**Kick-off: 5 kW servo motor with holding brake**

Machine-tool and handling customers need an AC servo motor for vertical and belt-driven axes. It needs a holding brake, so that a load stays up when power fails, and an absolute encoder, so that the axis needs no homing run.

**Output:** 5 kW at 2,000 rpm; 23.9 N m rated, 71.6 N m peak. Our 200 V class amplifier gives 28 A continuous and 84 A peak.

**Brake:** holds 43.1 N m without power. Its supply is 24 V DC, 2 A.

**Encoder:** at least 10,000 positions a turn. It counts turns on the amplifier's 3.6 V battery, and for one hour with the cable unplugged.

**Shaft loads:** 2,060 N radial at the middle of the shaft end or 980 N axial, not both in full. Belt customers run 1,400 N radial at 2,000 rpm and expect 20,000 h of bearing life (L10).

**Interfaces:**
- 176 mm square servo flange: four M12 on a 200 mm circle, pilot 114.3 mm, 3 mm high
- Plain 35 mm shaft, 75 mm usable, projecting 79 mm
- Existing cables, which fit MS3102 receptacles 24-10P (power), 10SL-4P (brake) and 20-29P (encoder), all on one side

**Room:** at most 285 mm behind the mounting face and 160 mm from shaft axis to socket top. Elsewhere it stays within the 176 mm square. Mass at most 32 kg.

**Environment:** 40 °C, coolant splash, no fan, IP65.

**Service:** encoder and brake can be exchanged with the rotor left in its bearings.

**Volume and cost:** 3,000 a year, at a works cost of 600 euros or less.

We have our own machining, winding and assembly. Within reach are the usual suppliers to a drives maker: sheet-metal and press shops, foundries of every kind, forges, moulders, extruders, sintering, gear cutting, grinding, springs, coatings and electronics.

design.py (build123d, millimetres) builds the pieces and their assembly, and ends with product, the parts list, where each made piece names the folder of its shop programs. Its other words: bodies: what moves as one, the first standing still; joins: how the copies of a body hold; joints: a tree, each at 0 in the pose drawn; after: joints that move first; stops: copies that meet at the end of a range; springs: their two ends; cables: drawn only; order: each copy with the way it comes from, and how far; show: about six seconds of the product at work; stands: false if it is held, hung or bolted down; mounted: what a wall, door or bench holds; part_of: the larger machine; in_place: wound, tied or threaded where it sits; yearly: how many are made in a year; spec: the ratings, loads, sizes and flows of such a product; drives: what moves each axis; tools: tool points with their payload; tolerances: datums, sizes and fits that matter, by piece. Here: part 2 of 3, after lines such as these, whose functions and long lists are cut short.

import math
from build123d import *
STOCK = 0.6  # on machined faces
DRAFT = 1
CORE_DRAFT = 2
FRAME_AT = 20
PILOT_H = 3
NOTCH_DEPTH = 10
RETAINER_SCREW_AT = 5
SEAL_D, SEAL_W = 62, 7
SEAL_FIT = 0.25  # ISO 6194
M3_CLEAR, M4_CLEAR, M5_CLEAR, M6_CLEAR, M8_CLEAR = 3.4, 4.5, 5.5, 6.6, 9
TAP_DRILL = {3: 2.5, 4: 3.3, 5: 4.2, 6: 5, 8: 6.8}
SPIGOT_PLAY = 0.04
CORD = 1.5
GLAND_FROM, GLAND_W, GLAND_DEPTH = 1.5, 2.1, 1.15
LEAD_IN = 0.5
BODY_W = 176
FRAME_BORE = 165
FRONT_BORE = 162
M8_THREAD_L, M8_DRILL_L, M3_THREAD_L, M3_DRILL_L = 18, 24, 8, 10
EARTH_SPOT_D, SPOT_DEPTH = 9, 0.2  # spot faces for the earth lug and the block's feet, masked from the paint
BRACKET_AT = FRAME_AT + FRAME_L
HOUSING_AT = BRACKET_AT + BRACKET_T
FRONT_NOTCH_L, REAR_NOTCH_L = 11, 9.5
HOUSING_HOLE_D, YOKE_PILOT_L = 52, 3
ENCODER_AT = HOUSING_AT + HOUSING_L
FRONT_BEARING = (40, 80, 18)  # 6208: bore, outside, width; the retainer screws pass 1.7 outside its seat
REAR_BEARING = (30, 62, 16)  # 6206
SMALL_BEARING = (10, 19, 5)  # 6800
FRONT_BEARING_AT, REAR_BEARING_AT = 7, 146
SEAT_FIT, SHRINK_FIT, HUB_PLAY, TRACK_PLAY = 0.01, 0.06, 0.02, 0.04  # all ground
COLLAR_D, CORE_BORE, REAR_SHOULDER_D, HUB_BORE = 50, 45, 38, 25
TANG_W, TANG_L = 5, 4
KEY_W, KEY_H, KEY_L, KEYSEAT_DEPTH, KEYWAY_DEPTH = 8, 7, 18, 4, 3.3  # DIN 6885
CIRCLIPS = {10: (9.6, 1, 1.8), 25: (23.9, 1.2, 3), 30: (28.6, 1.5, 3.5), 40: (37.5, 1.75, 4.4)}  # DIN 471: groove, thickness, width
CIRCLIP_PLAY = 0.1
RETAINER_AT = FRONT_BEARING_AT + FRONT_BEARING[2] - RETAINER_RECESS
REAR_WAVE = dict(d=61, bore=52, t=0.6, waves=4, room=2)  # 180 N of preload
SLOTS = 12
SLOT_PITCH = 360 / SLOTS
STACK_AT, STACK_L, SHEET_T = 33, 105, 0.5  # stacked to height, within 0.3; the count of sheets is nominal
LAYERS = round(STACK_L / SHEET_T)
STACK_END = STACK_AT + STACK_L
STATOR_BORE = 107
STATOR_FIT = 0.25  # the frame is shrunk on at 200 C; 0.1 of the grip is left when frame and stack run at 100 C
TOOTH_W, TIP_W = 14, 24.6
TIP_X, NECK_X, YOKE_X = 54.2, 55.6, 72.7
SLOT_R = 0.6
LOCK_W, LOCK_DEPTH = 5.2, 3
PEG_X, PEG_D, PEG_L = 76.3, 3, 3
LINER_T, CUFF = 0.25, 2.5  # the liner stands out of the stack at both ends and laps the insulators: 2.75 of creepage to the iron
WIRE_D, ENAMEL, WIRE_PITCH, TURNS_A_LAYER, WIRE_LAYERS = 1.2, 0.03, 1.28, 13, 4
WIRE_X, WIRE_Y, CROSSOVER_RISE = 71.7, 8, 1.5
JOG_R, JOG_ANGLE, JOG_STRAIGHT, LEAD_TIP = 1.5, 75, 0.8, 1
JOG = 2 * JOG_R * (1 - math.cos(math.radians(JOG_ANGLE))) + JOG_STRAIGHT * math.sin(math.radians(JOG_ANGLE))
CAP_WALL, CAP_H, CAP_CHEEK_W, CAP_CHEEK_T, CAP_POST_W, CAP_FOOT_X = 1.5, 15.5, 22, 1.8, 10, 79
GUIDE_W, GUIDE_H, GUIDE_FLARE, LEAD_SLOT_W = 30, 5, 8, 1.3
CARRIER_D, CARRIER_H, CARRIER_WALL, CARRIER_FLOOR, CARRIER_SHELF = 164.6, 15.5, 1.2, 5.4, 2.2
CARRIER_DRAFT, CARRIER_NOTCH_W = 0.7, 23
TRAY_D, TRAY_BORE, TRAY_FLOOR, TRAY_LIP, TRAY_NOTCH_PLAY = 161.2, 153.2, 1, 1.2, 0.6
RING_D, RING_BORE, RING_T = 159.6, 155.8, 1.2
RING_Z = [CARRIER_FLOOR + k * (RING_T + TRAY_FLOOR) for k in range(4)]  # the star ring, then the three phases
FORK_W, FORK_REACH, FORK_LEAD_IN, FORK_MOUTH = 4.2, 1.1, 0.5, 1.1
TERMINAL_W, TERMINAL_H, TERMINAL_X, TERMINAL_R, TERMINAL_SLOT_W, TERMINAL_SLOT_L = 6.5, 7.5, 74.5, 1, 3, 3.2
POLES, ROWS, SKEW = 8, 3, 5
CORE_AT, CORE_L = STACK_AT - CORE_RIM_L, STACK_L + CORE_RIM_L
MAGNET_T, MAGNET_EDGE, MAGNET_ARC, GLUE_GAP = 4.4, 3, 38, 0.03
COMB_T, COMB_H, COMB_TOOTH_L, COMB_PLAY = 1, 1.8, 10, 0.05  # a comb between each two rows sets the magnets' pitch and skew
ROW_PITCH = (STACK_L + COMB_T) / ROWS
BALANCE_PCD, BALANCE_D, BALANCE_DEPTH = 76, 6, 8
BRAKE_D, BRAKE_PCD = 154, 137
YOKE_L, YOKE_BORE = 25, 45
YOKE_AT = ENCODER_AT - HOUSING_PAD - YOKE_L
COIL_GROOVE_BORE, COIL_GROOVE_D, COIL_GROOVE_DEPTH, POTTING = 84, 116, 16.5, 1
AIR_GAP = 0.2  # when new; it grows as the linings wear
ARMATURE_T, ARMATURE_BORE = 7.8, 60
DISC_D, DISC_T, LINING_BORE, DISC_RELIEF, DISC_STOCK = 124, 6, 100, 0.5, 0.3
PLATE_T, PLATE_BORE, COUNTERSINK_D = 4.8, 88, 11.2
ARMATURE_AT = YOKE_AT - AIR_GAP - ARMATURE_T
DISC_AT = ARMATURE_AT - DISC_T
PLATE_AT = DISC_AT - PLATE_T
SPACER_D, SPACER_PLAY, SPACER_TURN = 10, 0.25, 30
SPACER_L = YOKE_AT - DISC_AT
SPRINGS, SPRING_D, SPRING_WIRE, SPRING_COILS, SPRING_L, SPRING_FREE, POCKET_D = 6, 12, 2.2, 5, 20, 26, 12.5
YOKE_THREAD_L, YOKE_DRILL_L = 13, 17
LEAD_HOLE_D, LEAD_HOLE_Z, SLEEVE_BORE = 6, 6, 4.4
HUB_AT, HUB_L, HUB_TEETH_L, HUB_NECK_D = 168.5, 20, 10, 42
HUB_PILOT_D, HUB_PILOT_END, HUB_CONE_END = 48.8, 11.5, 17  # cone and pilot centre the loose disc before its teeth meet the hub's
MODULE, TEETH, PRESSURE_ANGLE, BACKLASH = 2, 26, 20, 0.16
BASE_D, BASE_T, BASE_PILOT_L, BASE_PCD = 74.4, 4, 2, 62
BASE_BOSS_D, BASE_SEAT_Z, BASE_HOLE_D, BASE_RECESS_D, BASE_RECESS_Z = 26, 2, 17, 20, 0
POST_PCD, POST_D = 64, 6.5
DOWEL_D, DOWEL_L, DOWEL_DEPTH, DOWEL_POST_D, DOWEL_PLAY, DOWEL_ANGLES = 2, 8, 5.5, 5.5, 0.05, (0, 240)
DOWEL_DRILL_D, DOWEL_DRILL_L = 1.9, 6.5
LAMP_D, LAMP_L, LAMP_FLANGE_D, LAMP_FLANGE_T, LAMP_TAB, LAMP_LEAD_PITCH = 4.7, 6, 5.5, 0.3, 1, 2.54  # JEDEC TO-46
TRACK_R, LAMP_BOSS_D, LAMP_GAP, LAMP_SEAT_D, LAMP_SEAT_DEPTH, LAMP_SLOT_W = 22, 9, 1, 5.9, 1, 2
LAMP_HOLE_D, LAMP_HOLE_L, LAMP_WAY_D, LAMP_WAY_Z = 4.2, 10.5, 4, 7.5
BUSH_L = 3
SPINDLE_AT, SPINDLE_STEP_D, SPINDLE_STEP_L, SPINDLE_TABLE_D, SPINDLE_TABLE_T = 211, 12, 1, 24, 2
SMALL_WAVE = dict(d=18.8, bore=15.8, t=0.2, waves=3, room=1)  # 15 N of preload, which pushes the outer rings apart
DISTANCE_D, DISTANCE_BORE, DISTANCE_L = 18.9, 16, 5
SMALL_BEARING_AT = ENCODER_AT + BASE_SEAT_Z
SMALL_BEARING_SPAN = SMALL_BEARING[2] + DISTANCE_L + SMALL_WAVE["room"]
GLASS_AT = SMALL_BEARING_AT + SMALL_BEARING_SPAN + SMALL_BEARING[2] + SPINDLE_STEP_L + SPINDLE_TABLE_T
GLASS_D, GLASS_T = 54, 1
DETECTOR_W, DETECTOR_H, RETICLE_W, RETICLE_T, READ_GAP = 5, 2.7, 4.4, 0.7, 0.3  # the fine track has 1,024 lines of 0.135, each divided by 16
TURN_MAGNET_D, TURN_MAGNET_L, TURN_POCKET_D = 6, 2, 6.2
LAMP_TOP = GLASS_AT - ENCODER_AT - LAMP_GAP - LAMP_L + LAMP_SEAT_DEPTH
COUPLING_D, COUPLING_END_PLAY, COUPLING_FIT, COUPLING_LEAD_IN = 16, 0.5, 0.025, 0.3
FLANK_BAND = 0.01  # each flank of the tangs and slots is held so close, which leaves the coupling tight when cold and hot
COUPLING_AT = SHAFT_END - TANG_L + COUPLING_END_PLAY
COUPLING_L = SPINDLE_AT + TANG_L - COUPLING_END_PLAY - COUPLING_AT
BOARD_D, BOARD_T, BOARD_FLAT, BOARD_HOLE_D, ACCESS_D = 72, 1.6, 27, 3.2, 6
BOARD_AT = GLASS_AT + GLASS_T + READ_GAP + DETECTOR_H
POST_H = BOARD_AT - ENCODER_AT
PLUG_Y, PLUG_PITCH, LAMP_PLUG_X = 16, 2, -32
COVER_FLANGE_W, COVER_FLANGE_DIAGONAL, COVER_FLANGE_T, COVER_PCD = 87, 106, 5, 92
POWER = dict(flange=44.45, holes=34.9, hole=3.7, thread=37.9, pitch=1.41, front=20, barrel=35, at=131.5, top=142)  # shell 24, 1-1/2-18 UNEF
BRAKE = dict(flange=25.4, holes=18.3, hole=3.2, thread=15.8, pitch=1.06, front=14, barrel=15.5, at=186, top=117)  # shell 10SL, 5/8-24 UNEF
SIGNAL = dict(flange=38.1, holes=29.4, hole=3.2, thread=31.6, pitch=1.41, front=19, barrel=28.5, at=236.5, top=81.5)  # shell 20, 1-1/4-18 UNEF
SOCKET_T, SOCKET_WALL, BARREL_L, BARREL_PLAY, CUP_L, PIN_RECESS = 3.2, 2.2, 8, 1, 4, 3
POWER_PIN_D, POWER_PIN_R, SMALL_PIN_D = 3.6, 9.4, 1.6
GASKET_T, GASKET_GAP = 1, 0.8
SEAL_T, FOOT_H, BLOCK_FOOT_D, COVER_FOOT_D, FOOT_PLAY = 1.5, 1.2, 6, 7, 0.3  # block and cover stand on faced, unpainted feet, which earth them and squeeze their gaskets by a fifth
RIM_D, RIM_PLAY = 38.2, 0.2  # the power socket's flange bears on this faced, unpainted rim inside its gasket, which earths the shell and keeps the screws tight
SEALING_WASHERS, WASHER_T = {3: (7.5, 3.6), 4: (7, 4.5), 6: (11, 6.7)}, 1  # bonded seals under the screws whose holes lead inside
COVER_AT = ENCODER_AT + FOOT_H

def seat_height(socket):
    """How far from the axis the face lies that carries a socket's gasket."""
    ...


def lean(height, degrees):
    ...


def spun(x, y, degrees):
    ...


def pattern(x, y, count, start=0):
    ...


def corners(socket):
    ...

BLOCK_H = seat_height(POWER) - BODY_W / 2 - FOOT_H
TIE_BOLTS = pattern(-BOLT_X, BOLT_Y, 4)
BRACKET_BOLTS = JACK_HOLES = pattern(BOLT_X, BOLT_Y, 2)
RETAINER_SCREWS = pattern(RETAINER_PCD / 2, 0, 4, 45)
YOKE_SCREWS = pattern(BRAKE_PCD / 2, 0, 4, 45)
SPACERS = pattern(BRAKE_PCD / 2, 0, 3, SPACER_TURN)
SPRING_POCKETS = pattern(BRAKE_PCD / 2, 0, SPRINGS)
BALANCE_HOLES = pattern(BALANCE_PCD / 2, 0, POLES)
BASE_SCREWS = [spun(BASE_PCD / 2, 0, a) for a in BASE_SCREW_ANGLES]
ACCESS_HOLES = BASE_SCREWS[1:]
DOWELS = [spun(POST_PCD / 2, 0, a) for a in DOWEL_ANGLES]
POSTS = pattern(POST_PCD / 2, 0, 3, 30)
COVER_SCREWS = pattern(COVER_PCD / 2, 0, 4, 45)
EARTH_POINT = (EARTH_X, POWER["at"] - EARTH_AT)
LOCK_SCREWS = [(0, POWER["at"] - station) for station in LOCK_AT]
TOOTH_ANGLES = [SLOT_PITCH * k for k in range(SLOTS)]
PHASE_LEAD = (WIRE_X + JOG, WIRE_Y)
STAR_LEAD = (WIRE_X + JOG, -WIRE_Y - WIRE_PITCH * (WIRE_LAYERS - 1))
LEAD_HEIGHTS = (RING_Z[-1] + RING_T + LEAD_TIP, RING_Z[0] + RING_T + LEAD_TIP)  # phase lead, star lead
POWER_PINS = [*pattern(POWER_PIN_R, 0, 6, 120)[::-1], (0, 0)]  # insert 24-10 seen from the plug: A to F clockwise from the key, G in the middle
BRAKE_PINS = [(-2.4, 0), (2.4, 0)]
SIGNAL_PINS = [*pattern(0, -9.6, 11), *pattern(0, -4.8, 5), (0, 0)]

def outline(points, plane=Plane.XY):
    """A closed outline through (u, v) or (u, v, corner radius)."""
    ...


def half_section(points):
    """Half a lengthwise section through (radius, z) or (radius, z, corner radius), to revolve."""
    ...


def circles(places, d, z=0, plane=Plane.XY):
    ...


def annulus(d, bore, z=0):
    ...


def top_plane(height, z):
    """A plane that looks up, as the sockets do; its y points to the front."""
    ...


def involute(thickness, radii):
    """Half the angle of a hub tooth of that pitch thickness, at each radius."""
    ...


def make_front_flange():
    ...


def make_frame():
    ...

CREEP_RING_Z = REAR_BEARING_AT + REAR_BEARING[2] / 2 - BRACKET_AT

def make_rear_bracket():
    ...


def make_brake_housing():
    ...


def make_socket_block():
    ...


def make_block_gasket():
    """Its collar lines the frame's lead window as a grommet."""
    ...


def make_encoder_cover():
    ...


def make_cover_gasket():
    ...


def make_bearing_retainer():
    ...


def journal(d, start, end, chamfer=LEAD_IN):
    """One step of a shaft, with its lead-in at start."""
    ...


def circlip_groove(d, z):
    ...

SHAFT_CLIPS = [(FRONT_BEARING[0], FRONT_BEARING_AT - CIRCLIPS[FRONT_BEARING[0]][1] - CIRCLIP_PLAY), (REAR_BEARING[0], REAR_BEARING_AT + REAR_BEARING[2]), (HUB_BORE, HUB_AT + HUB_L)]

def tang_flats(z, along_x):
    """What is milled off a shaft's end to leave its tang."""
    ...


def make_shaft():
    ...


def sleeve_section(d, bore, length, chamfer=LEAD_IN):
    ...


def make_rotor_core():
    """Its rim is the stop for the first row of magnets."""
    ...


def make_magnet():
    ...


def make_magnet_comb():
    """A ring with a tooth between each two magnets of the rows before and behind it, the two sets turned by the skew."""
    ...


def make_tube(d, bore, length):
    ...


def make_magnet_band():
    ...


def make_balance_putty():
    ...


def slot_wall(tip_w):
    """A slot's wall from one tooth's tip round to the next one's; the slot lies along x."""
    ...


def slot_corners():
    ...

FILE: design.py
def make_lamination():
    """A one-piece ring. A needle winder reaches its teeth through the slot mouths of 4.3, and a lane as wide stays free between the coils."""
    slot = outline(slot_corners())
    with BuildPart() as lamination:
        with BuildSketch():
            add(annulus(FRAME_BORE + STATOR_FIT, STATOR_BORE))
            with PolarLocations(0, SLOTS):
                add(slot, mode=Mode.SUBTRACT)
            with PolarLocations(FRAME_BORE / 2, SLOTS, SLOT_PITCH / 2):
                RectangleRounded(2 * LOCK_DEPTH, LOCK_W, SLOT_R, mode=Mode.SUBTRACT)
            with PolarLocations(PEG_X, SLOTS, SLOT_PITCH / 2):
                Circle(PEG_D / 2 + 0.1, mode=Mode.SUBTRACT)
        extrude(amount=SHEET_T)
    return lamination.part


LINER_WALL, LINER_L = slot_wall(TIP_W - 1), STACK_L + 2 * CUFF


def make_slot_liner():
    with BuildPart() as liner:
        with BuildSketch():
            with BuildLine():
                wall = FilletPolyline(*LINER_WALL, radius=SLOT_R)
                offset(wall, LINER_T, side=Side.LEFT)
            make_face()
        extrude(amount=LINER_L)
    return liner.part


CROWN_H = CUFF + WIRE_Y - WIRE_D / 2 - ENAMEL


def vault(inset, start, end):
    """The saddle under a coil's end, along x: as wide as the tooth where the liners lap it, round above, its ends drafted."""
    half = TOOTH_W / 2 - inset
    r = half - 0.1
    spring = CROWN_H - inset - r
    with BuildPart() as saddle:
        with BuildSketch(Plane.YZ.offset(start)):
            with BuildLine():
                Polyline((-r, spring), (-half, 0), (half, 0), (r, spring))
                ThreePointArc((r, spring), (0, spring + r), (-r, spring))
            make_face()
        extrude(amount=end - start)
        extrude(outline([(start, -2 * r), (end, -2 * r), (end, 2 * r), (start, 2 * r)]), CROWN_H + 1, taper=DRAFT, mode=Mode.INTERSECT)
    return saddle.part


def crown_core():
    return vault(CAP_WALL, NECK_X + 0.3, YOKE_X - 0.3)


def make_tooth_insulator():
    """It stands within the iron's outline. Its cheek and guide wall back the liners' cuffs, and two slots in the wall hold the coil's leads."""
    back, tip = YOKE_X + CAP_WALL, NECK_X + (TIP_X - NECK_X) * (CAP_CHEEK_W - TOOTH_W) / (TIP_W - TOOTH_W)
    side = [(NECK_X, TOOTH_W / 2), (tip, CAP_CHEEK_W / 2), (tip - CAP_CHEEK_T, CAP_CHEEK_W / 2), (NECK_X - CAP_CHEEK_T, TOOTH_W / 2 - 1)]
    with BuildPart() as cap:
        add(vault(0, NECK_X - CAP_WALL / 2, YOKE_X + CAP_WALL / 2))
        extrude(outline(side + [(x, -y) for x, y in side[::-1]]), CAP_H, taper=DRAFT)
        for start, end, width, height in ((YOKE_X, back, CAP_POST_W, CAP_H), (YOKE_X, back, GUIDE_W, GUIDE_H), (back - 0.5, CAP_FOOT_X, CAP_POST_W - 2, CAP_WALL)):
            extrude(outline([(start, -width / 2), (end, -width / 2), (end, width / 2), (start, width / 2)]), height, taper=DRAFT)
        foot, mouth = LEAD_SLOT_W / 2 - lean(1, GUIDE_FLARE), LEAD_SLOT_W / 2 + lean(GUIDE_H - CUFF - 1, GUIDE_FLARE)
        for _, y in (PHASE_LEAD, STAR_LEAD):
            extrude(outline([(y - foot, CUFF), (y + foot, CUFF), (y + mouth, GUIDE_H), (y - mouth, GUIDE_H)], Plane.YZ.offset(YOKE_X)), CAP_WALL, mode=Mode.SUBTRACT)
        extrude(circles([(PEG_X, 0)], PEG_D), -PEG_L, taper=DRAFT)
        add(crown_core(), mode=Mode.SUBTRACT)
    return cap.part


def winding():
    """The wire's way round a tooth, as corner points: each pair of straights is joined by a half circle.

    Gives (x, y, z from, z to) for each straight. Turns cross over at the rear end, each layer a little higher."""
    sides = []
    for layer in range(WIRE_LAYERS):
        row = [WIRE_X - k * WIRE_PITCH for k in range(TURNS_A_LAYER)]
        sides += [(x, way * (WIRE_Y + layer * WIRE_PITCH), layer) for x in row[::-1 if layer % 2 else 1] for way in (1, -1)]
    runs = []
    for k, (x, y, layer) in enumerate(sides):
        other = k + 1 if k % 2 else k - 1
        rear = STACK_L + CUFF + (CROSSOVER_RISE * (layer + sides[other][2]) / 2 if 0 <= other < len(sides) else 0)
        runs.append((x, y, -CUFF, rear) if k % 2 else (x, y, rear, -CUFF))
    return runs


def make_coil():
    runs, rise = winding(), math.radians(JOG_ANGLE)
    with BuildPart() as coil:
        with BuildLine() as wire:
            for (x, y, start, end), after in zip(runs, runs[1:] + [None]):
                Line((x, y, start), (x, y, end))
                if after:
                    TangentArc((x, y, end), (*after[:2], end), tangent=(0, 0, end - start))
            for (x, y, *ends), height in zip((runs[0], runs[-1]), LEAD_HEIGHTS):
                out, up = JOG_R * (1 - math.cos(rise)), JOG_R * math.sin(rise)
                first = TangentArc((x, y, max(ends)), (x + out, y, max(ends) + up), tangent=(0, 0, 1))
                slant = Line(first @ 1, first @ 1 + (first % 1) * JOG_STRAIGHT)
                second = TangentArc(slant @ 1, slant @ 1 + Vector(out, 0, up), tangent=slant % 1)
                Line(second @ 1, (x + JOG, y, STACK_L + height))
        path = wire.wire()
        with BuildSketch(Plane(origin=path @ 0, z_dir=path % 0)):
            Circle(WIRE_D / 2 + ENAMEL)
        sweep(path=path)
    return coil.part


def polar(lead):
    return math.hypot(*lead), math.degrees(math.atan2(lead[1], lead[0]))


def tray_lip(z, lead, count, terminal=False):
    """The lip that centres a bus ring, broken where its forks and terminal pass."""
    with BuildSketch(Plane.XY.offset(z)) as sketch:
        Circle(TRAY_BORE / 2 + TRAY_LIP)
        Circle(TRAY_BORE / 2, mode=Mode.SUBTRACT)
        with PolarLocations(TRAY_BORE / 2, count, polar(lead)[1]):
            Rectangle(4 * TRAY_LIP, FORK_W + TRAY_NOTCH_PLAY, mode=Mode.SUBTRACT)
        if terminal:
            with Locations((TRAY_BORE / 2, 0)):
                Rectangle(4 * TRAY_LIP, TERMINAL_W + TRAY_NOTCH_PLAY, mode=Mode.SUBTRACT)
    return sketch.sketch


def make_ring_carrier():
    """The star ring's tray, with a wall between all rings and the frame. Three lugs clock it in the stack's lock slots. It ends 3.5 short of the bracket's spigot."""
    out, wall, under = CARRIER_D / 2, CARRIER_D / 2 - CARRIER_WALL, CARRIER_FLOOR - CARRIER_SHELF
    low, high = lean(under, DRAFT), lean(CARRIER_H - under, CARRIER_DRAFT)
    with BuildPart() as carrier:
        revolve(half_section([(wall - 0.3 + low, 0), (out - low, 0), (out, under), (out - high, CARRIER_H), (wall + high, CARRIER_H), (wall, CARRIER_FLOOR, 0.6),
                              (TRAY_BORE / 2, CARRIER_FLOOR), (TRAY_BORE / 2 - 0.05, under), (wall - 0.3, under, 0.6)]), Axis.Z)
        extrude(tray_lip(CARRIER_FLOOR, STAR_LEAD, SLOTS), RING_T)
        with BuildSketch():
            with PolarLocations(out - 0.75, 3, SLOT_PITCH):
                Rectangle(CARRIER_WALL, LOCK_W - 0.3)
        extrude(amount=-PEG_L, taper=DRAFT)
        with BuildSketch(Plane.XY.offset(CARRIER_H)):
            with Locations((0, out)):
                Rectangle(CARRIER_NOTCH_W, CARRIER_NOTCH_W / 2)
        extrude(amount=RING_Z[-1] - CARRIER_H, taper=CORE_DRAFT, mode=Mode.SUBTRACT)
    return carrier.part


def make_ring_tray():
    with BuildPart() as tray:
        extrude(annulus(TRAY_D, TRAY_BORE), TRAY_FLOOR)
        extrude(tray_lip(TRAY_FLOOR, PHASE_LEAD, SLOTS // 3, terminal=True), RING_T)
    return tray.part


def bus_ring(lead, count):
    """A flat copper ring with an open fork for one lead of every so many coils; the stripped lead is drawn through the fork's mouth into its seat and soldered."""
    (r, angle), half, mouth = polar(lead), FORK_W / 2, FORK_MOUTH / 2
    side = [(RING_BORE / 2 + 1, half), (r - FORK_REACH, half), (r - FORK_REACH, mouth + FORK_LEAD_IN), (r - FORK_REACH + FORK_LEAD_IN, mouth), (r, mouth)]
    fork = outline(side + [(x, -y) for x, y in side[::-1]])
    with BuildSketch() as sketch:
        add(annulus(RING_D, RING_BORE))
        with PolarLocations(0, count, angle):
            add(fork)
        with PolarLocations(r, count, angle):
            Circle(LEAD_SLOT_W / 2, mode=Mode.SUBTRACT)
    return sketch.sketch


def make_star_ring():
    with BuildPart() as ring:
        extrude(bus_ring(STAR_LEAD, SLOTS), RING_T)
    return ring.part


def make_phase_ring():
    """Its terminal is forked for the strands of the phase lead."""
    x, bend = TERMINAL_X, TERMINAL_R
    tab = [(RING_BORE / 2 + 1, 0), (RING_BORE / 2 + 1, RING_T), (x + RING_T, RING_T, bend), (x + RING_T, TERMINAL_H), (x, TERMINAL_H), (x, 0, bend + RING_T)]
    with BuildPart() as ring:
        extrude(bus_ring(PHASE_LEAD, SLOTS // 3), RING_T)
        extrude(outline(tab, Plane.XZ), TERMINAL_W / 2, both=True)
        with BuildSketch(Plane.YZ.offset(x)):
            with Locations((0, TERMINAL_H)):
                SlotOverall(2 * TERMINAL_SLOT_L, TERMINAL_SLOT_W, rotation=90)
        extrude(amount=RING_T, mode=Mode.SUBTRACT)
    return ring.part


# Brake


YOKE_BACK = [*journal(HOUSING_HOLE_D - SPIGOT_PLAY, YOKE_L + YOKE_PILOT_L, YOKE_L), (BRAKE_D / 2 - LEAD_IN, YOKE_L), (BRAKE_D / 2, YOKE_L - LEAD_IN)]


def make_brake_yoke():
    with BuildPart() as yoke:
        revolve(half_section([(YOKE_BORE / 2, 0), (BRAKE_D / 2 - LEAD_IN, 0), (BRAKE_D / 2, LEAD_IN), *YOKE_BACK[::-1], (YOKE_BORE / 2, YOKE_L + YOKE_PILOT_L)]), Axis.Z)
        extrude(annulus(COIL_GROOVE_D, COIL_GROOVE_BORE), COIL_GROOVE_DEPTH, mode=Mode.SUBTRACT)
        extrude(circles(SPRING_POCKETS, POCKET_D), SPRING_L - AIR_GAP, mode=Mode.SUBTRACT)
        for places, d, z, way in ((SPACERS, 5, 0, 1), (YOKE_SCREWS, 6, YOKE_L, -1)):
            extrude(circles(places, d, z), way * YOKE_THREAD_L, mode=Mode.SUBTRACT)
            extrude(circles(places, TAP_DRILL[d], z), way * YOKE_DRILL_L, mode=Mode.SUBTRACT)
        extrude(circles([(0, 0)], LEAD_HOLE_D, plane=top_plane(BRAKE_D / 2, LEAD_HOLE_Z)), (COIL_GROOVE_D - BRAKE_D) / 2 - 1, mode=Mode.SUBTRACT)
    return yoke.part


def make_brake_coil():
    return make_tube(COIL_GROOVE_D - 2 * POTTING, COIL_GROOVE_BORE + 2 * POTTING, COIL_GROOVE_DEPTH - 2 * POTTING)


def make_potting():
    with BuildPart() as potting:
        extrude(annulus(COIL_GROOVE_D - 2 * GLUE_GAP, COIL_GROOVE_BORE + 2 * GLUE_GAP), COIL_GROOVE_DEPTH - POTTING / 2)
        extrude(annulus(COIL_GROOVE_D - 2 * POTTING, COIL_GROOVE_BORE + 2 * POTTING, 1.5 * POTTING), COIL_GROOVE_DEPTH, mode=Mode.SUBTRACT)
        extrude(circles([(0, 0)], LEAD_HOLE_D, plane=top_plane(COIL_GROOVE_D / 2, LEAD_HOLE_Z - POTTING / 2)), -2 * POTTING, mode=Mode.SUBTRACT)
    return potting.part


def make_lead_sleeve():
    return make_tube(LEAD_HOLE_D + 0.1, SLEEVE_BORE, (BRAKE_D - COIL_GROOVE_D) / 2)


def make_armature():
    with BuildPart() as armature:
        extrude(annulus(BRAKE_D, ARMATURE_BORE), ARMATURE_T)
        with BuildSketch():
            with PolarLocations(BRAKE_PCD / 2 + SPACER_D / 2, len(SPACERS), SPACER_TURN):
                SlotCenterToCenter(SPACER_D, SPACER_D + SPACER_PLAY)
        extrude(amount=ARMATURE_T, mode=Mode.SUBTRACT)
    return armature.part


def make_brake_plate():
    with BuildPart() as plate:
        extrude(annulus(BRAKE_D, PLATE_BORE), PLATE_T)
        with Locations(*[Plane(origin=(x, y, 0), z_dir=(0, 0, -1)) for x, y in SPACERS]):
            CounterSinkHole(M5_CLEAR / 2, COUNTERSINK_D / 2, counter_sink_angle=90)
    return plate.part


def make_brake_spacer():
    with BuildPart() as spacer:
        revolve(half_section([(M5_CLEAR / 2, 0), *journal(SPACER_D, 0, SPACER_L, 0.3), (M5_CLEAR / 2, SPACER_L)]), Axis.Z)
    return spacer.part


def make_brake_spring():
    return make_tube(SPRING_D, SPRING_D - 2 * SPRING_WIRE, SPRING_L)


PITCH_R = MODULE * TEETH / 2


def spline_bore():
    """The friction disc's inner teeth: the hub's, without backlash and with clearance at the tips."""
    flank = involute(math.pi * MODULE / 2, [PITCH_R + MODULE * f for f in (-0.75, -0.3, 0.2, 0.7, 1.2)])
    tooth = [(r, -a) for r, a in flank] + flank[::-1]
    return [spun(r, 0, a + 360 * k / TEETH) for k in range(TEETH) for r, a in tooth]


def disc_moulding():
    bore, rim, face, low, high = PITCH_R - MODULE, DISC_D / 2, LINING_BORE / 2, -DISC_STOCK, DISC_T + DISC_STOCK
    with BuildPart() as moulding:
        revolve(half_section([(bore, DISC_RELIEF), (face - 1, DISC_RELIEF), (face, low), (rim, low), (rim - lean(DISC_T, 1.5), high), (face, high),
                              (face - 1, DISC_T - DISC_RELIEF), (bore + lean(DISC_T, 1.5), DISC_T - DISC_RELIEF)]), Axis.Z)
    return moulding.part


def make_friction_disc():
    with BuildPart() as disc:
        add(disc_moulding())
        extrude(circles([(0, 0)], BRAKE_D), DISC_T, mode=Mode.INTERSECT)
        extrude(outline(spline_bore()), DISC_T, mode=Mode.SUBTRACT)
    return disc.part


HUB_OUTSIDE = [*journal(HUB_NECK_D, HUB_L, HUB_CONE_END), (HUB_PILOT_D / 2, HUB_PILOT_END), (HUB_PILOT_D / 2, HUB_TEETH_L), *journal(2 * (PITCH_R + MODULE), HUB_TEETH_L, 0, 0.8)]


def make_brake_hub():
    root, tip = PITCH_R - 1.25 * MODULE, PITCH_R + MODULE + 0.2
    flank = involute(math.pi * MODULE / 2 - BACKLASH, [root, PITCH_R - 0.7 * MODULE, PITCH_R - 0.3 * MODULE, PITCH_R + 0.2 * MODULE, PITCH_R + 0.7 * MODULE, tip])
    with BuildSketch() as gap:
        with BuildLine():
            sides = [Spline(*[spun(r, 0, way * (180 / TEETH - a)) for r, a in flank]) for way in (-1, 1)]
            Line(sides[0] @ 0, sides[1] @ 0)
            Line(sides[0] @ 1, sides[1] @ 1)
        make_face()
    with BuildPart() as hub:
        revolve(half_section([(HUB_BORE / 2 + 0.3, 0), (HUB_BORE / 2, 0.3), (HUB_BORE / 2, HUB_L), *HUB_OUTSIDE]), Axis.Z)
        with BuildSketch():
            with PolarLocations(0, TEETH, 180 / TEETH):
                add(gap.sketch)
        extrude(amount=HUB_CONE_END, mode=Mode.SUBTRACT)
        with BuildSketch():
            Rectangle(HUB_BORE / 2 + KEYWAY_DEPTH, KEY_W, align=(Align.MIN, Align.CENTER))
        extrude(amount=HUB_L, mode=Mode.SUBTRACT)
    return hub.part


# Encoder


BASE_TOP = BASE_SEAT_Z + SMALL_BEARING_SPAN + SMALL_BEARING[2]
BASE_PILOT_R = (HOUSING_HOLE_D - SPIGOT_PLAY) / 2
BASE_FACE = [*journal(2 * BASE_PILOT_R, -BASE_PILOT_L, 0, 0.3), (BASE_D / 2 + 1, 0)]
BASE_SEAT_R = (SMALL_BEARING[1] + GLUE_GAP) / 2
BASE_BORE = [(BASE_SEAT_R + 0.3, BASE_TOP), (BASE_SEAT_R, BASE_TOP - 0.3), (BASE_SEAT_R, BASE_SEAT_Z), (BASE_HOLE_D / 2, BASE_SEAT_Z), (BASE_HOLE_D / 2, BASE_RECESS_Z)]


def base_casting():
    with BuildPart() as casting:
        extrude(circles([(0, 0)], BASE_D, -STOCK), BASE_T + STOCK, taper=CORE_DRAFT)
        extrude(circles([(0, 0)], HOUSING_HOLE_D + 2.5 * STOCK, -STOCK), STOCK - BASE_PILOT_L, taper=CORE_DRAFT)
        for places, d, top in (([(0, 0)], BASE_BOSS_D, BASE_TOP), (POSTS, POST_D, POST_H + STOCK), (DOWELS, DOWEL_POST_D, POST_H + STOCK), ([(-TRACK_R, 0)], LAMP_BOSS_D, LAMP_TOP)):
            extrude(circles(places, d + 2 * lean(top - BASE_T, 1.5), BASE_T), top - BASE_T, taper=1.5)
        seat, hole = SMALL_BEARING[1] / 2 - STOCK, BASE_HOLE_D / 2 - STOCK
        revolve(half_section([(0, -BASE_PILOT_L), (BASE_RECESS_D / 2 + 0.3, -BASE_PILOT_L), (BASE_RECESS_D / 2, BASE_RECESS_Z, 0.8), (hole, BASE_RECESS_Z), (seat, BASE_TOP), (0, BASE_TOP)]), Axis.Z, mode=Mode.SUBTRACT)
    return casting.part


def make_encoder_base():
    with BuildPart() as base:
        add(base_casting())
        revolve(half_section([(BASE_FACE[0][0], -BASE_PILOT_L - 1), *BASE_FACE, (BASE_FACE[-1][0], -BASE_PILOT_L - 1)]), Axis.Z, mode=Mode.SUBTRACT)
        revolve(half_section([(0, BASE_TOP), *BASE_BORE, (0, BASE_RECESS_Z)]), Axis.Z, mode=Mode.SUBTRACT)
        extrude(circles([(0, 0)], BASE_D, POST_H), 1, mode=Mode.SUBTRACT)
        for d, depth in ((3, M3_THREAD_L), (TAP_DRILL[3], M3_DRILL_L)):
            extrude(circles(POSTS, d, POST_H), -depth, mode=Mode.SUBTRACT)
        extrude(circles(BASE_SCREWS, M3_CLEAR), BASE_T, mode=Mode.SUBTRACT)
        for d, depth in ((DOWEL_D, DOWEL_DEPTH), (DOWEL_DRILL_D, DOWEL_DRILL_L)):
            extrude(circles(DOWELS, d, POST_H), -depth, mode=Mode.SUBTRACT)
        # The LED's flange sits on the floor of a seat, its index tab in a slot
        with BuildSketch(Plane.XY.offset(LAMP_TOP)):
            with Locations((-TRACK_R, 0)):
                Circle(LAMP_SEAT_D / 2)
                Rectangle(LAMP_SLOT_W, LAMP_BOSS_D, align=(Align.CENTER, Align.MIN))
        extrude(amount=-LAMP_SEAT_DEPTH, mode=Mode.SUBTRACT)
        extrude(circles([(-TRACK_R, 0)], LAMP_HOLE_D, LAMP_TOP), -LAMP_HOLE_L, mode=Mode.SUBTRACT)
        extrude(circles([(0, LAMP_WAY_Z)], LAMP_WAY_D, -TRACK_R, Plane.YZ), -LAMP_BOSS_D, mode=Mode.SUBTRACT)
    return base.part


SPINDLE_CLIP_Z = SMALL_BEARING_AT - SPINDLE_AT - CIRCLIPS[SMALL_BEARING[0]][1] - CIRCLIP_PLAY
SPINDLE_TABLE_Z = GLASS_AT - SPINDLE_AT
SPINDLE_L = SPINDLE_TABLE_Z + 2 * GLASS_T
SPINDLE_FRONT = [*journal(SMALL_BEARING[0] + SEAT_FIT, 0, SPINDLE_TABLE_Z - SPINDLE_TABLE_T - SPINDLE_STEP_L, 0.3), (SPINDLE_STEP_D / 2, SPINDLE_TABLE_Z - SPINDLE_TABLE_T - SPINDLE_STEP_L),
                 (SPINDLE_STEP_D / 2, SPINDLE_TABLE_Z - SPINDLE_TABLE_T), *journal(SPINDLE_TABLE_D, SPINDLE_TABLE_Z - SPINDLE_TABLE_T, SPINDLE_TABLE_Z, 0.3)]
SPINDLE_BACK = journal(SPINDLE_STEP_D - 2 * GLUE_GAP, SPINDLE_L, SPINDLE_TABLE_Z, 0.3)  # loose in the disc, which is centred by its tracks


def make_encoder_spindle():
    with BuildPart() as spindle:
        revolve(half_section([(0, 0), *SPINDLE_FRONT, *SPINDLE_BACK[::-1], (0, SPINDLE_L)]), Axis.Z)
        revolve(circlip_groove(SMALL_BEARING[0], SPINDLE_CLIP_Z), Axis.Z, 360, mode=Mode.SUBTRACT)
        extrude(tang_flats(0, along_x=False), TANG_L, mode=Mode.SUBTRACT)
        extrude(circles([(0, 0)], TURN_POCKET_D, SPINDLE_L), -TURN_MAGNET_L, mode=Mode.SUBTRACT)
    return spindle.part


def make_distance_ring():
    return make_tube(DISTANCE_D, DISTANCE_BORE, DISTANCE_L)


def make_turn_magnet():
    with BuildPart() as magnet:
        extrude(circles([(0, 0)], TURN_MAGNET_D), TURN_MAGNET_L)
    return magnet.part


def make_detector():
    """A ceramic chip carrier under a glass reticle."""
    with BuildPart() as detector:
        for width, height in ((DETECTOR_W, DETECTOR_H - RETICLE_T), (RETICLE_W, DETECTOR_H)):
            Box(width, width, height, align=(Align.CENTER, Align.CENTER, Align.MIN))
    return detector.part


def make_coupling():
    """The middle of an Oldham coupling: a slot for the shaft's tang, and one across it for the spindle's. Both are cut tight against backlash."""
    half, c = (TANG_W - COUPLING_FIT) / 2, COUPLING_LEAD_IN
    with BuildPart() as coupling:
        extrude(circles([(0, 0)], COUPLING_D), COUPLING_L)
        for plane, z, way in ((Plane.YZ, 0, 1), (Plane.XZ, COUPLING_L, -1)):
            side = [(half + c, z), (half, z + way * c), (half, z + way * TANG_L)]
            extrude(outline(side + [(-u, v) for u, v in side[::-1]], plane), COUPLING_D, both=True, mode=Mode.SUBTRACT)
    return coupling.part


def make_code_disc():
    return make_tube(GLASS_D, SPINDLE_STEP_D + 0.1, GLASS_T)

def make_encoder_board():
    with BuildPart() as board:
        with BuildSketch():
            Circle(BOARD_D / 2)
            with Locations((0, BOARD_FLAT)):
                Rectangle(BOARD_D, BOARD_D, align=(Align.CENTER, Align.MIN), mode=Mode.SUBTRACT)
            for places, d in ((POSTS, BOARD_HOLE_D), (DOWELS, DOWEL_D + DOWEL_PLAY), (ACCESS_HOLES, ACCESS_D)):
                with Locations(*places):
                    Circle(d / 2, mode=Mode.SUBTRACT)
        extrude(amount=BOARD_T)
    return board.part


def make_lamp():
    """A TO-46 can with its lens, flange and index tab, and two leads below."""
    with BuildPart() as lamp:
        revolve(half_section([(0, 0), (LAMP_D / 2, 0), (LAMP_D / 2, LAMP_L, 1.5), (0, LAMP_L)]), Axis.Z)
        with BuildSketch():
            Circle(LAMP_FLANGE_D / 2)
            Rectangle(LAMP_TAB, LAMP_FLANGE_D / 2 + LAMP_TAB, align=(Align.CENTER, Align.MIN))
        extrude(amount=LAMP_FLANGE_T)
        extrude(circles(pattern(0, LAMP_LEAD_PITCH / 2, 2), 0.5), -2)
    return lamp.part


def make_lead_bush():
    return make_tube(LAMP_WAY_D + 0.1, LAMP_WAY_D - 0.8, BUSH_L)


def make_plug(poles, depth, height):  # a JST PH header and its keyed plug as one piece
    with BuildPart() as plug:
        Box(PLUG_PITCH * poles + 1.9, depth, height, align=(Align.CENTER, Align.CENTER, Align.MIN))
        with Locations((0, depth / 2, height)):
            Box(PLUG_PITCH * (poles - 1), 2, 1.2, mode=Mode.SUBTRACT)
    return plug.part


# Standard parts


def make_cap_screw(d, length):
    """ISO 4762."""
    head, key = {3: (5.5, 2.5), 6: (10, 5), 8: (13, 6)}[d]
    tip = min(0.12 * d, 0.6)
    with BuildPart() as screw:
        revolve(half_section([(0, -length), *journal(d, -length, 0, tip), (head / 2, 0), (head / 2, 0.9 * d), (head / 2 - 0.09 * d, d), (0, d)]), Axis.Z)
        with BuildSketch(Plane.XY.offset(d)):
            RegularPolygon(key / 2, 6, major_radius=False)
        extrude(amount=-0.55 * d, mode=Mode.SUBTRACT)
    return screw.part


def make_pan_screw(d, length):
    """ISO 7045."""
    head, high = {3: (5.6, 2.4), 4: (8, 3.1), 5: (9.5, 3.7)}[d]
    with BuildPart() as screw:
        revolve(half_section([(0, -length), *journal(d, -length, 0, 0.12 * d), (head / 2, 0), (head / 2, high, high / 2), (0, high)]), Axis.Z)
        with BuildSketch(Plane.XY.offset(high)):
            Rectangle(d, d / 4)
            Rectangle(d / 4, d)
        extrude(amount=-0.55 * high, mode=Mode.SUBTRACT)
    return screw.part


def make_countersunk_screw(d, length):
    """ISO 10642."""
    with BuildPart() as screw:
        revolve(half_section([(0, -length), *journal(d, -length, -0.62 * d), (1.12 * d, 0), (0, 0)]), Axis.Z)
        with BuildSketch():
            RegularPolygon(0.3 * d, 6, major_radius=False)
        extrude(amount=-0.44 * d, mode=Mode.SUBTRACT)
    return screw.part


def make_dowel(d, length):
    """ISO 2338."""
    with BuildPart() as dowel:
        revolve(half_section([(0, 0), *journal(d, 0, length / 2, 0.2)[:-1], *journal(d, length, length / 2, 0.2)[-2::-1], (0, length)]), Axis.Z)
    return dowel.part


def ball_track(bore, outside, width, play=0):
    with BuildSketch(Plane.XZ) as sketch:
        with Locations(((bore + outside) / 4, width / 2)):
            Circle(0.15 * (outside - bore) + play)
    return sketch.sketch


def make_inner_ring(bore, outside, width):
    with BuildPart() as ring:
        revolve(sleeve_section(bore + 0.32 * (outside - bore), bore, width, bore / 50), Axis.Z)
        revolve(ball_track(bore, outside, width, 0.03), Axis.Z, mode=Mode.SUBTRACT)
    return ring.part


def make_outer_ring(bore, outside, width):  # with both seals, and the balls as one ring
    lip, land = bore + 0.32 * (outside - bore) + 0.1, outside - 0.28 * (outside - bore)
    with BuildPart() as ring:
        revolve(sleeve_section(outside, land, width, bore / 50), Axis.Z)
        revolve(ball_track(bore, outside, width), Axis.Z)
        for z in (0.04 * width, 0.9 * width):
            extrude(annulus(land + 0.5, lip, z), 0.06 * width)
    return ring.part


def make_oil_seal():
    """A rubber-covered double-lip seal, ISO 6194, from its closed back to its open oil side, with the garter spring round the main lip."""
    r, out = FRONT_BEARING[0] / 2, (SEAL_D + SEAL_FIT) / 2
    with BuildPart() as seal:
        revolve(half_section([(r - 0.15, 0.6), (r + 2.5, 0.2), (r + 3, 1.2), (r + 4.5, 1.2), (r + 5, 0), (out - 0.5, 0), (out, 0.5), (out, SEAL_W - 0.3), (out - 0.3, SEAL_W), (out - 3, SEAL_W), (out - 4, 2.4),
                              (r + 2.6, 2.4), (r + 3.6, 4.2), (r + 3.2, SEAL_W - 1), (r + 1, SEAL_W - 1), (r - 0.3, 4.8), (r + 1.2, 2), (r - 0.15, 1.2)]), Axis.Z)
        with Locations((0, 0, 5)):
            Torus(r + 3.5, 0.9)
    return seal.part


def make_o_ring(bore):
    with BuildPart() as ring:
        Torus((bore + CORD) / 2, CORD / 2)
    return ring.part


def make_circlip(d):
    """DIN 471."""
    root, t, width = CIRCLIPS[d]
    with BuildPart() as clip:
        with BuildSketch():
            with Locations((-width / 4, 0)):
                Circle(root / 2 + 0.75 * width)
            lugs = [spun(root / 2 + 0.7 * width, 0, way * math.degrees(2.2 * width / root)) for way in (-1, 1)]
            with Locations(*lugs):
                Circle(0.7 * width)
                Circle(0.3 * width, mode=Mode.SUBTRACT)
            Circle(root / 2, mode=Mode.SUBTRACT)
            Rectangle(d, width, align=(Align.MIN, Align.CENTER), mode=Mode.SUBTRACT)
        extrude(amount=t)
    return clip.part


def make_wave_washer(d, bore, t, waves, room):
    """Drawn a tenth higher than its room so that it presses."""
    swing = (1.1 * room - t) / 2
    edges = [Edge.make_spline([(*spun(size / 2, 0, a), swing * (1 + math.cos(math.radians(waves * a))) - room / 20) for a in range(0, 360, 15)], periodic=True, parameters=list(range(25))) for size in (bore, d)]
    with BuildPart() as washer:
        add(Solid.extrude(Face.make_surface_from_curves(*edges), (0, 0, t)))
    return washer.part


def make_sealing_washer(d):
    return make_tube(*SEALING_WASHERS[d], WASHER_T)


def make_key():
    with BuildPart() as key:
        with BuildSketch():
            SlotOverall(KEY_L, KEY_W, rotation=90)
        extrude(amount=KEY_H)
    return key.part


def socket_flange(socket, bore):
    with BuildSketch() as sketch:
        RectangleRounded(socket["flange"], socket["flange"], 4)
        Circle(bore / 2, mode=Mode.SUBTRACT)
        with Locations(*corners(socket)):
            Circle(socket["hole"] / 2, mode=Mode.SUBTRACT)
    return sketch.sketch


def socket_bore(socket):
    return socket["thread"] - 2 * SOCKET_WALL


def make_socket_shell(socket):  # the coupling thread is drawn as rings
    """The flange's underside is at z = 0."""
    r, pitch, top, bore = socket["thread"] / 2, socket["pitch"], SOCKET_T + socket["front"], socket_bore(socket) / 2
    root, rings = r - 0.55 * pitch, int((socket["front"] - 4) / pitch)
    thread = [(radius, top - 1.5 - (k + part) * pitch) for k in range(rings) for radius, part in ((root, 0), (r, 0.45), (r, 0.55))]
    with BuildPart() as shell:
        extrude(socket_flange(socket, 2 * bore), SOCKET_T)
        revolve(half_section([(bore, top), (root - 0.4, top), (root, top - 0.4), *thread, (root, top - 1.5 - rings * pitch), (root, 1), (socket["barrel"] / 2, 1), (socket["barrel"] / 2, -BARREL_L),
                              (bore - 1, -BARREL_L), (bore - 1, SOCKET_T), (bore, SOCKET_T)]), Axis.Z)
        with Locations((0, bore, SOCKET_T + 3)):
            Box(2, 1.6, socket["front"] - 5, align=(Align.CENTER, Align.CENTER, Align.MIN))
    return shell.part


def make_socket_insert(socket, pins, pin_d):
    with BuildPart() as insert:
        with BuildSketch(Plane.XY.offset(-BARREL_L)):
            Circle(socket_bore(socket) / 2 - 1)
            with Locations(*pins):
                Circle(pin_d / 2, mode=Mode.SUBTRACT)
        extrude(amount=BARREL_L + SOCKET_T + 3)
    return insert.part


def make_socket_pin(socket, d):
    """A contact with a round nose and a solder cup."""
    top = SOCKET_T + socket["front"] - PIN_RECESS
    with BuildPart() as pin:
        revolve(half_section([(0, top), (d / 2, top, 0.45 * d), (d / 2, -BARREL_L), (0.65 * d, -BARREL_L), (0.65 * d, -BARREL_L - CUP_L), (0, -BARREL_L - CUP_L)]), Axis.Z)
    return pin.part


def make_socket_gasket(socket, bore=None):
    with BuildPart() as gasket:
        extrude(socket_flange(socket, bore or socket["barrel"] + 0.3), GASKET_T)
    return gasket.part


LUG_T, LUG_L, LUG_BARREL_D, LUG_TURN = 0.8, 11, 5, 210


def make_earth_lug():
    with BuildPart() as lug:
        with BuildSketch():
            Circle(4.25)
            Rectangle(LUG_L, 3, align=(Align.MIN, Align.CENTER))
            Circle(4.3 / 2, mode=Mode.SUBTRACT)
        extrude(amount=LUG_T)
        extrude(circles([(0, LUG_BARREL_D / 2)], LUG_BARREL_D, LUG_L, Plane.YZ), -5)
    return lug.part


# Placing: the motor lies on its frame, the shaft toward -y and the sockets up

MOTOR = Location(Plane(origin=(0, 0, BODY_W / 2), x_dir=(-1, 0, 0), z_dir=(0, 1, 0)))


def at(station, x=0, y=0, turn=0, flip=False):
    """A place on the axis or beside it; flip turns a piece to face the front."""
    return MOTOR * Pos(x, y, station) * Rot(0, 0, turn) * Rot(180 if flip else 0, 0, 0)


def on_top(socket, height=0, x=0, y=0, turn=0):
    """A place on a socket's axis, height above its flange's underside."""
    return MOTOR * Location(top_plane(seat_height(socket) + GASKET_GAP + height, socket["at"])) * Pos(x, y, 0) * Rot(0, 0, turn)


def point(x, y, station):
    return [-x, station, BODY_W / 2 + y]


def heading(x, y, z):
    return [-x, z, y]


GASKET_SINK = (GASKET_T + GASKET_GAP) / 2
SEAL_SINK = (SEAL_T + FOOT_H) / 2
FRAME_TOP = -GASKET_GAP - BLOCK_H - FOOT_H
RING_AT = [STACK_END + z for z in RING_Z]
LAMP_AT = ENCODER_AT + LAMP_TOP - LAMP_SEAT_DEPTH
O_RING_Z = GLAND_FROM + GLAND_W / 2
LOCK_WASHER_T = 0.5
EARTH_FACE = FRAME_TOP - SPOT_DEPTH

if __name__ == "__main__":
    lamination, liner, insulator, coil, magnet = make_lamination(), make_slot_liner(), make_tooth_insulator(), make_coil(), make_magnet()
    phase_ring, tray, spring, spacer, putty = make_phase_ring(), make_ring_tray(), make_brake_spring(), make_brake_spacer(), make_balance_putty()
    comb, dowel = make_magnet_comb(), make_dowel(DOWEL_D, DOWEL_L)
    m8x25, m8x60, m6x25, m6x16, m3x10 = (make_cap_screw(*size) for size in ((8, 25), (8, 60), (6, 25), (6, 16), (3, 10)))
    pan3x8, pan3x10, pan3x40, pan4x12, pan5x8 = (make_pan_screw(*size) for size in ((3, 8), (3, 10), (3, 40), (4, 12), (5, 8)))
    washer3, washer4, washer6 = (make_sealing_washer(d) for d in (3, 4, 6))
    sunk5x30, o_ring = make_countersunk_screw(5, 30), make_o_ring(FRAME_BORE - GLAND_DEPTH - CORD)
    small_inner, small_outer = make_inner_ring(*SMALL_BEARING), make_outer_ring(*SMALL_BEARING)
    power_pin, brake_pin, signal_pin = make_socket_pin(POWER, POWER_PIN_D), make_socket_pin(BRAKE, SMALL_PIN_D), make_socket_pin(SIGNAL, SMALL_PIN_D)
    assembly = Compound(children=[
        at(0) * make_front_flange(),  # Front flange-1
        at(FRAME_AT) * make_frame(),  # Frame-1
        at(BRACKET_AT) * make_rear_bracket(),  # Rear bracket-1
        at(HOUSING_AT) * make_brake_housing(),  # Brake housing-1
        at(COVER_AT) * make_encoder_cover(),  # Encoder cover-1
        at(COVER_AT - SEAL_SINK) * make_cover_gasket(),  # Cover gasket-1
        at(FRAME_AT + O_RING_Z) * make_o_ring(FRONT_BORE - GLAND_DEPTH - CORD),  # Front O-ring-1
        *[at(z) * o_ring for z in (BRACKET_AT - O_RING_Z, HOUSING_AT + O_RING_Z)],  # Rear O-ring
        at(BRACKET_AT + CREEP_RING_Z) * make_o_ring(REAR_BEARING[1]),  # Bearing O-ring-1
        at(SEAL_W - PILOT_H, flip=True) * make_oil_seal(),  # Oil seal-1
        at(RETAINER_AT) * make_bearing_retainer(),  # Bearing retainer-1
        *[at(RETAINER_SCREW_AT - WASHER_T, x, y) * washer6 for x, y in RETAINER_SCREWS],  # Retainer washer
        *[at(RETAINER_SCREW_AT - WASHER_T, x, y, flip=True) * m6x25 for x, y in RETAINER_SCREWS],  # Retainer screw
        *[at(NOTCH_DEPTH, x, y, flip=True) * m8x25 for x, y in TIE_BOLTS],  # Flange bolt
        *[at(HOUSING_AT, x, y) * m8x25 for x, y in BRACKET_BOLTS],  # Bracket bolt
        *[at(ENCODER_AT - REAR_NOTCH_L, x, y) * m8x60 for x, y in TIE_BOLTS],  # Housing bolt
        *[at(COVER_AT + COVER_FLANGE_T, x, y) * washer4 for x, y in COVER_SCREWS],  # Cover washer
        *[at(COVER_AT + COVER_FLANGE_T + WASHER_T, x, y) * pan4x12 for x, y in COVER_SCREWS],  # Cover screw
        at(0) * make_shaft(),  # Shaft-1
        at(CORE_AT) * make_rotor_core(),  # Rotor core-1
        *[at(STACK_AT + row * ROW_PITCH + GLUE_GAP, turn=360 * k / POLES + SKEW * (row - 1)) * magnet for row in range(ROWS) for k in range(POLES)],  # Magnet
        *[at(STACK_AT + row * ROW_PITCH - COMB_T, turn=SKEW * (row - 1.5)) * comb for row in range(1, ROWS)],  # Magnet comb
        at(STACK_AT) * make_magnet_band(),  # Magnet band-1
        *[at(z, *BALANCE_HOLES[6]) * putty for z in (CORE_AT, STACK_END - BALANCE_DEPTH)],  # Balance putty
        at(FRONT_BEARING_AT) * make_inner_ring(*FRONT_BEARING),  # Front bearing inner ring-1
        at(FRONT_BEARING_AT) * make_outer_ring(*FRONT_BEARING),  # Front bearing outer ring-1
        at(REAR_BEARING_AT) * make_inner_ring(*REAR_BEARING),  # Rear bearing inner ring-1
        at(REAR_BEARING_AT) * make_outer_ring(*REAR_BEARING),  # Rear bearing outer ring-1
        at(SHAFT_CLIPS[0][1] + CIRCLIP_PLAY) * make_circlip(FRONT_BEARING[0]),  # Front circlip-1
        at(SHAFT_CLIPS[1][1]) * make_circlip(REAR_BEARING[0]),  # Rear circlip-1
        at(REAR_BEARING_AT + REAR_BEARING[2]) * make_wave_washer(**REAR_WAVE),  # Wave washer-1
        *[at(STACK_AT + k * SHEET_T, turn=SLOT_PITCH / 2) * lamination for k in range(LAYERS)],  # Stator lamination
        *[at(STACK_AT - CUFF, turn=a + SLOT_PITCH / 2) * liner for a in TOOTH_ANGLES],  # Slot liner
        *[at(z, turn=a, flip=z == STACK_AT) * insulator for z in (STACK_AT, STACK_END) for a in TOOTH_ANGLES],  # Tooth insulator
        *[at(STACK_AT, turn=a) * coil for a in TOOTH_ANGLES],  # Stator coil
        at(STACK_END) * make_ring_carrier(),  # Ring carrier-1
        at(RING_AT[0]) * make_star_ring(),  # Star ring-1
        *[at(RING_AT[k] - TRAY_FLOOR, turn=TOOTH_ANGLES[k + 1]) * tray for k in (1, 2, 3)],  # Ring tray
        *[at(RING_AT[k], turn=TOOTH_ANGLES[k + 1]) * phase_ring for k in (1, 2, 3)],  # Phase ring
        *[on_top(POWER, FRAME_TOP, x, y) * pan5x8 for x, y in LOCK_SCREWS],  # Stator screw
        at(HUB_AT, turn=90) * make_brake_hub(),  # Brake hub-1
        MOTOR * Location(top_plane(HUB_BORE / 2 - KEYSEAT_DEPTH, HUB_AT + HUB_L / 2)) * make_key(),  # Hub key-1
        at(SHAFT_CLIPS[2][1]) * make_circlip(HUB_BORE),  # Hub circlip-1
        at(DISC_AT, turn=90) * make_friction_disc(),  # Friction disc-1
        at(YOKE_AT) * make_brake_yoke(),  # Brake yoke-1
        at(YOKE_AT + 2 * POTTING) * make_brake_coil(),  # Brake coil-1
        at(YOKE_AT + POTTING / 2) * make_potting(),  # Coil potting-1
        MOTOR * Location(top_plane(COIL_GROOVE_D / 2, YOKE_AT + LEAD_HOLE_Z)) * make_lead_sleeve(),  # Lead sleeve-1
        at(ARMATURE_AT) * make_armature(),  # Brake armature-1
        at(PLATE_AT) * make_brake_plate(),  # Brake plate-1
        *[at(YOKE_AT - AIR_GAP, x, y) * spring for x, y in SPRING_POCKETS],  # Brake spring
        *[at(DISC_AT, x, y) * spacer for x, y in SPACERS],  # Brake spacer
        *[at(PLATE_AT, x, y, flip=True) * sunk5x30 for x, y in SPACERS],  # Plate screw
        *[at(ENCODER_AT, x, y) * washer6 for x, y in YOKE_SCREWS],  # Yoke washer
        *[at(ENCODER_AT + WASHER_T, x, y) * m6x16 for x, y in YOKE_SCREWS],  # Yoke screw
        at(COUPLING_AT) * make_coupling(),  # Encoder coupling-1
        at(ENCODER_AT) * make_encoder_base(),  # Encoder base-1
        at(SPINDLE_AT) * make_encoder_spindle(),  # Encoder spindle-1
        *[at(SMALL_BEARING_AT + k * SMALL_BEARING_SPAN) * small_inner for k in range(2)],  # Encoder bearing inner ring
        *[at(SMALL_BEARING_AT + k * SMALL_BEARING_SPAN) * small_outer for k in range(2)],  # Encoder bearing outer ring
        at(SMALL_BEARING_AT + SMALL_BEARING[2]) * make_distance_ring(),  # Distance ring-1
        at(SMALL_BEARING_AT + SMALL_BEARING[2] + DISTANCE_L) * make_wave_washer(**SMALL_WAVE),  # Encoder wave washer-1
        at(SPINDLE_AT + SPINDLE_CLIP_Z + CIRCLIP_PLAY) * make_circlip(SMALL_BEARING[0]),  # Spindle circlip-1
        at(GLASS_AT) * make_code_disc(),  # Code disc-1
        at(SPINDLE_AT + SPINDLE_L - TURN_MAGNET_L) * make_turn_magnet(),  # Turn magnet-1
        at(LAMP_AT, -TRACK_R) * make_lamp(),  # Encoder LED-1
        at(ENCODER_AT + LAMP_WAY_Z, -TRACK_R - LAMP_HOLE_D / 2) * Rot(0, -90, 0) * make_lead_bush(),  # Lead bush-1
        at(BOARD_AT) * make_encoder_board(),  # Encoder board-1
        at(BOARD_AT, -TRACK_R, flip=True) * make_detector(),  # Encoder detector-1
        *[at(BOARD_AT - DOWEL_DEPTH, x, y) * dowel for x, y in DOWELS],  # Board dowel
        at(BOARD_AT + BOARD_T, 0, PLUG_Y) * make_plug(6, 9.6, 4.8),  # Signal plug-1
        at(BOARD_AT, LAMP_PLUG_X, 0, turn=90, flip=True) * make_plug(2, 4.5, 8),  # LED plug-1
        *[at(ENCODER_AT + BASE_T, x, y) * m3x10 for x, y in BASE_SCREWS],  # Base screw
        *[at(BOARD_AT + BOARD_T, x, y) * pan3x8 for x, y in POSTS],  # Board screw
        on_top(POWER, FRAME_TOP + FOOT_H) * make_socket_block(),  # Socket block-1
        on_top(POWER, FRAME_TOP + FOOT_H - SEAL_SINK) * make_block_gasket(),  # Block gasket-1
        on_top(POWER, EARTH_FACE, *EARTH_POINT) * make_tube(8, 4.3, LOCK_WASHER_T),  # Earth washer-1
        on_top(POWER, EARTH_FACE + LOCK_WASHER_T, *EARTH_POINT, LUG_TURN) * make_earth_lug(),  # Earth lug-1
        on_top(POWER, EARTH_FACE + LOCK_WASHER_T + LUG_T, *EARTH_POINT) * make_pan_screw(4, 6),  # Earth screw-1
        on_top(POWER) * make_socket_shell(POWER),  # Power socket shell-1
        on_top(POWER) * make_socket_insert(POWER, POWER_PINS, POWER_PIN_D),  # Power socket insert-1
        *[on_top(POWER, 0, x, y) * power_pin for x, y in POWER_PINS],  # Power socket pin
        on_top(POWER, -GASKET_SINK) * make_socket_gasket(POWER, RIM_D + RIM_PLAY),  # Power socket gasket-1
        *[on_top(POWER, SOCKET_T + WASHER_T, x, y) * pan3x40 for x, y in corners(POWER)],  # Block screw
        on_top(BRAKE) * make_socket_shell(BRAKE),  # Brake socket shell-1
        on_top(BRAKE) * make_socket_insert(BRAKE, BRAKE_PINS, SMALL_PIN_D),  # Brake socket insert-1
        *[on_top(BRAKE, 0, x, y) * brake_pin for x, y in BRAKE_PINS],  # Brake socket pin
        on_top(BRAKE, -GASKET_SINK) * make_socket_gasket(BRAKE),  # Brake socket gasket-1
        on_top(SIGNAL) * make_socket_shell(SIGNAL),  # Encoder socket shell-1
        on_top(SIGNAL) * make_socket_insert(SIGNAL, SIGNAL_PINS, SMALL_PIN_D),  # Encoder socket insert-1
        *[on_top(SIGNAL, 0, x, y) * signal_pin for x, y in SIGNAL_PINS],  # Encoder socket pin
        on_top(SIGNAL, -GASKET_SINK) * make_socket_gasket(SIGNAL),  # Encoder socket gasket-1
        *[on_top(socket, SOCKET_T, x, y) * washer3 for socket in (POWER, SIGNAL) for x, y in corners(socket)],  # Socket washer
        *[on_top(socket, SOCKET_T + lift, x, y) * pan3x10 for socket, lift in ((BRAKE, 0), (SIGNAL, WASHER_T)) for x, y in corners(socket)],  # Socket screw
    ])


def copies(piece, count, first=1):
    return [f"{piece}-{k}" for k in range(first, first + count)]


def made(folder, material, finish, **more):
    return dict(folder=folder, material=material, finish=finish, **more)


def bought(name, material, finish, grams, **more):
    return dict(bought=name, material=material, finish=finish, grams=grams, **more)


def screw(size):
    return dict(bought=size, finish="blackened steel")


def sealing_washer(d, grams):
    outside, bore = SEALING_WASHERS[d]
    return bought(f"bonded seal washer M{d}, {bore} x {outside} x {WASHER_T}, steel ring with NBR lip", "steel", "blackened steel", grams)


def socket_pieces(kind, name, grams):
    return {f"{kind} socket shell": bought(name, "aluminium", "#2f3226 paint", grams[0]), f"{kind} socket insert": bought(name, "rubber CR", "black rubber", grams[1]),
            f"{kind} socket pin": bought(name, "brass", "silver", grams[2]), f"{kind} socket gasket": bought(f"MS52000 flange gasket for {name.split()[1]}", "rubber NBR", "black rubber", 1)}


def bearing_pieces(kind, name, inner, outer):
    return {f"{kind} bearing inner ring": bought(name, "bearing steel 100Cr6", "steel", inner), f"{kind} bearing outer ring": bought(name, "bearing steel 100Cr6", "steel", outer)}


def socket_unit(kind, pins):
    return [f"{kind} socket shell-1", f"{kind} socket insert-1", *copies(f"{kind} socket pin", len(pins))]


def put(names, way=None, travel=None):
    names = [names] if isinstance(names, str) else names
    return {"put": names, "from": way, "travel": travel} if way else {"put": names}


def lead(d, colour, *points):
    """A wire through (x, y, station, direction)."""
    return {"d": d, "finish": f"{colour} plastic", "through": [["housing", point(*p[:3]), heading(*p[3])] for p in points]}


def flanks(width, z, along_x):
    """The two faces of a tang or slot, with their tolerance."""
    return [{"at": [0, side * width / 2, z] if along_x else [side * width / 2, 0, z], "place": FLANK_BAND} for side in (-1, 1)]


def cup(socket, pin):
    return pin[0], seat_height(socket) + GASKET_GAP - BARREL_L - CUP_L, socket["at"] - pin[1]


PAINT = "#38393d paint"
DIE_CAST = "aluminium A380"
FRONT, REAR, UP = [0, -1, 0], [0, 1, 0], [0, 0, 1]
LAMINATIONS, COILS, MAGNETS = copies("Stator lamination", LAYERS), copies("Stator coil", SLOTS), copies("Magnet", POLES * ROWS)
COMBS, TRAYS = copies("Magnet comb", ROWS - 1), copies("Ring tray", 3)
FRONT_BEARING_UNIT = ["Front bearing inner ring-1", "Front bearing outer ring-1"]
REAR_BEARING_UNIT = ["Rear bearing inner ring-1", "Rear bearing outer ring-1"]


def magnet_row(row):
    return [put(MAGNETS[row * POLES + k], heading(*spun(1, 0, 360 * k / POLES + SKEW * (row - 1)), 0), 15) for k in range(POLES)]
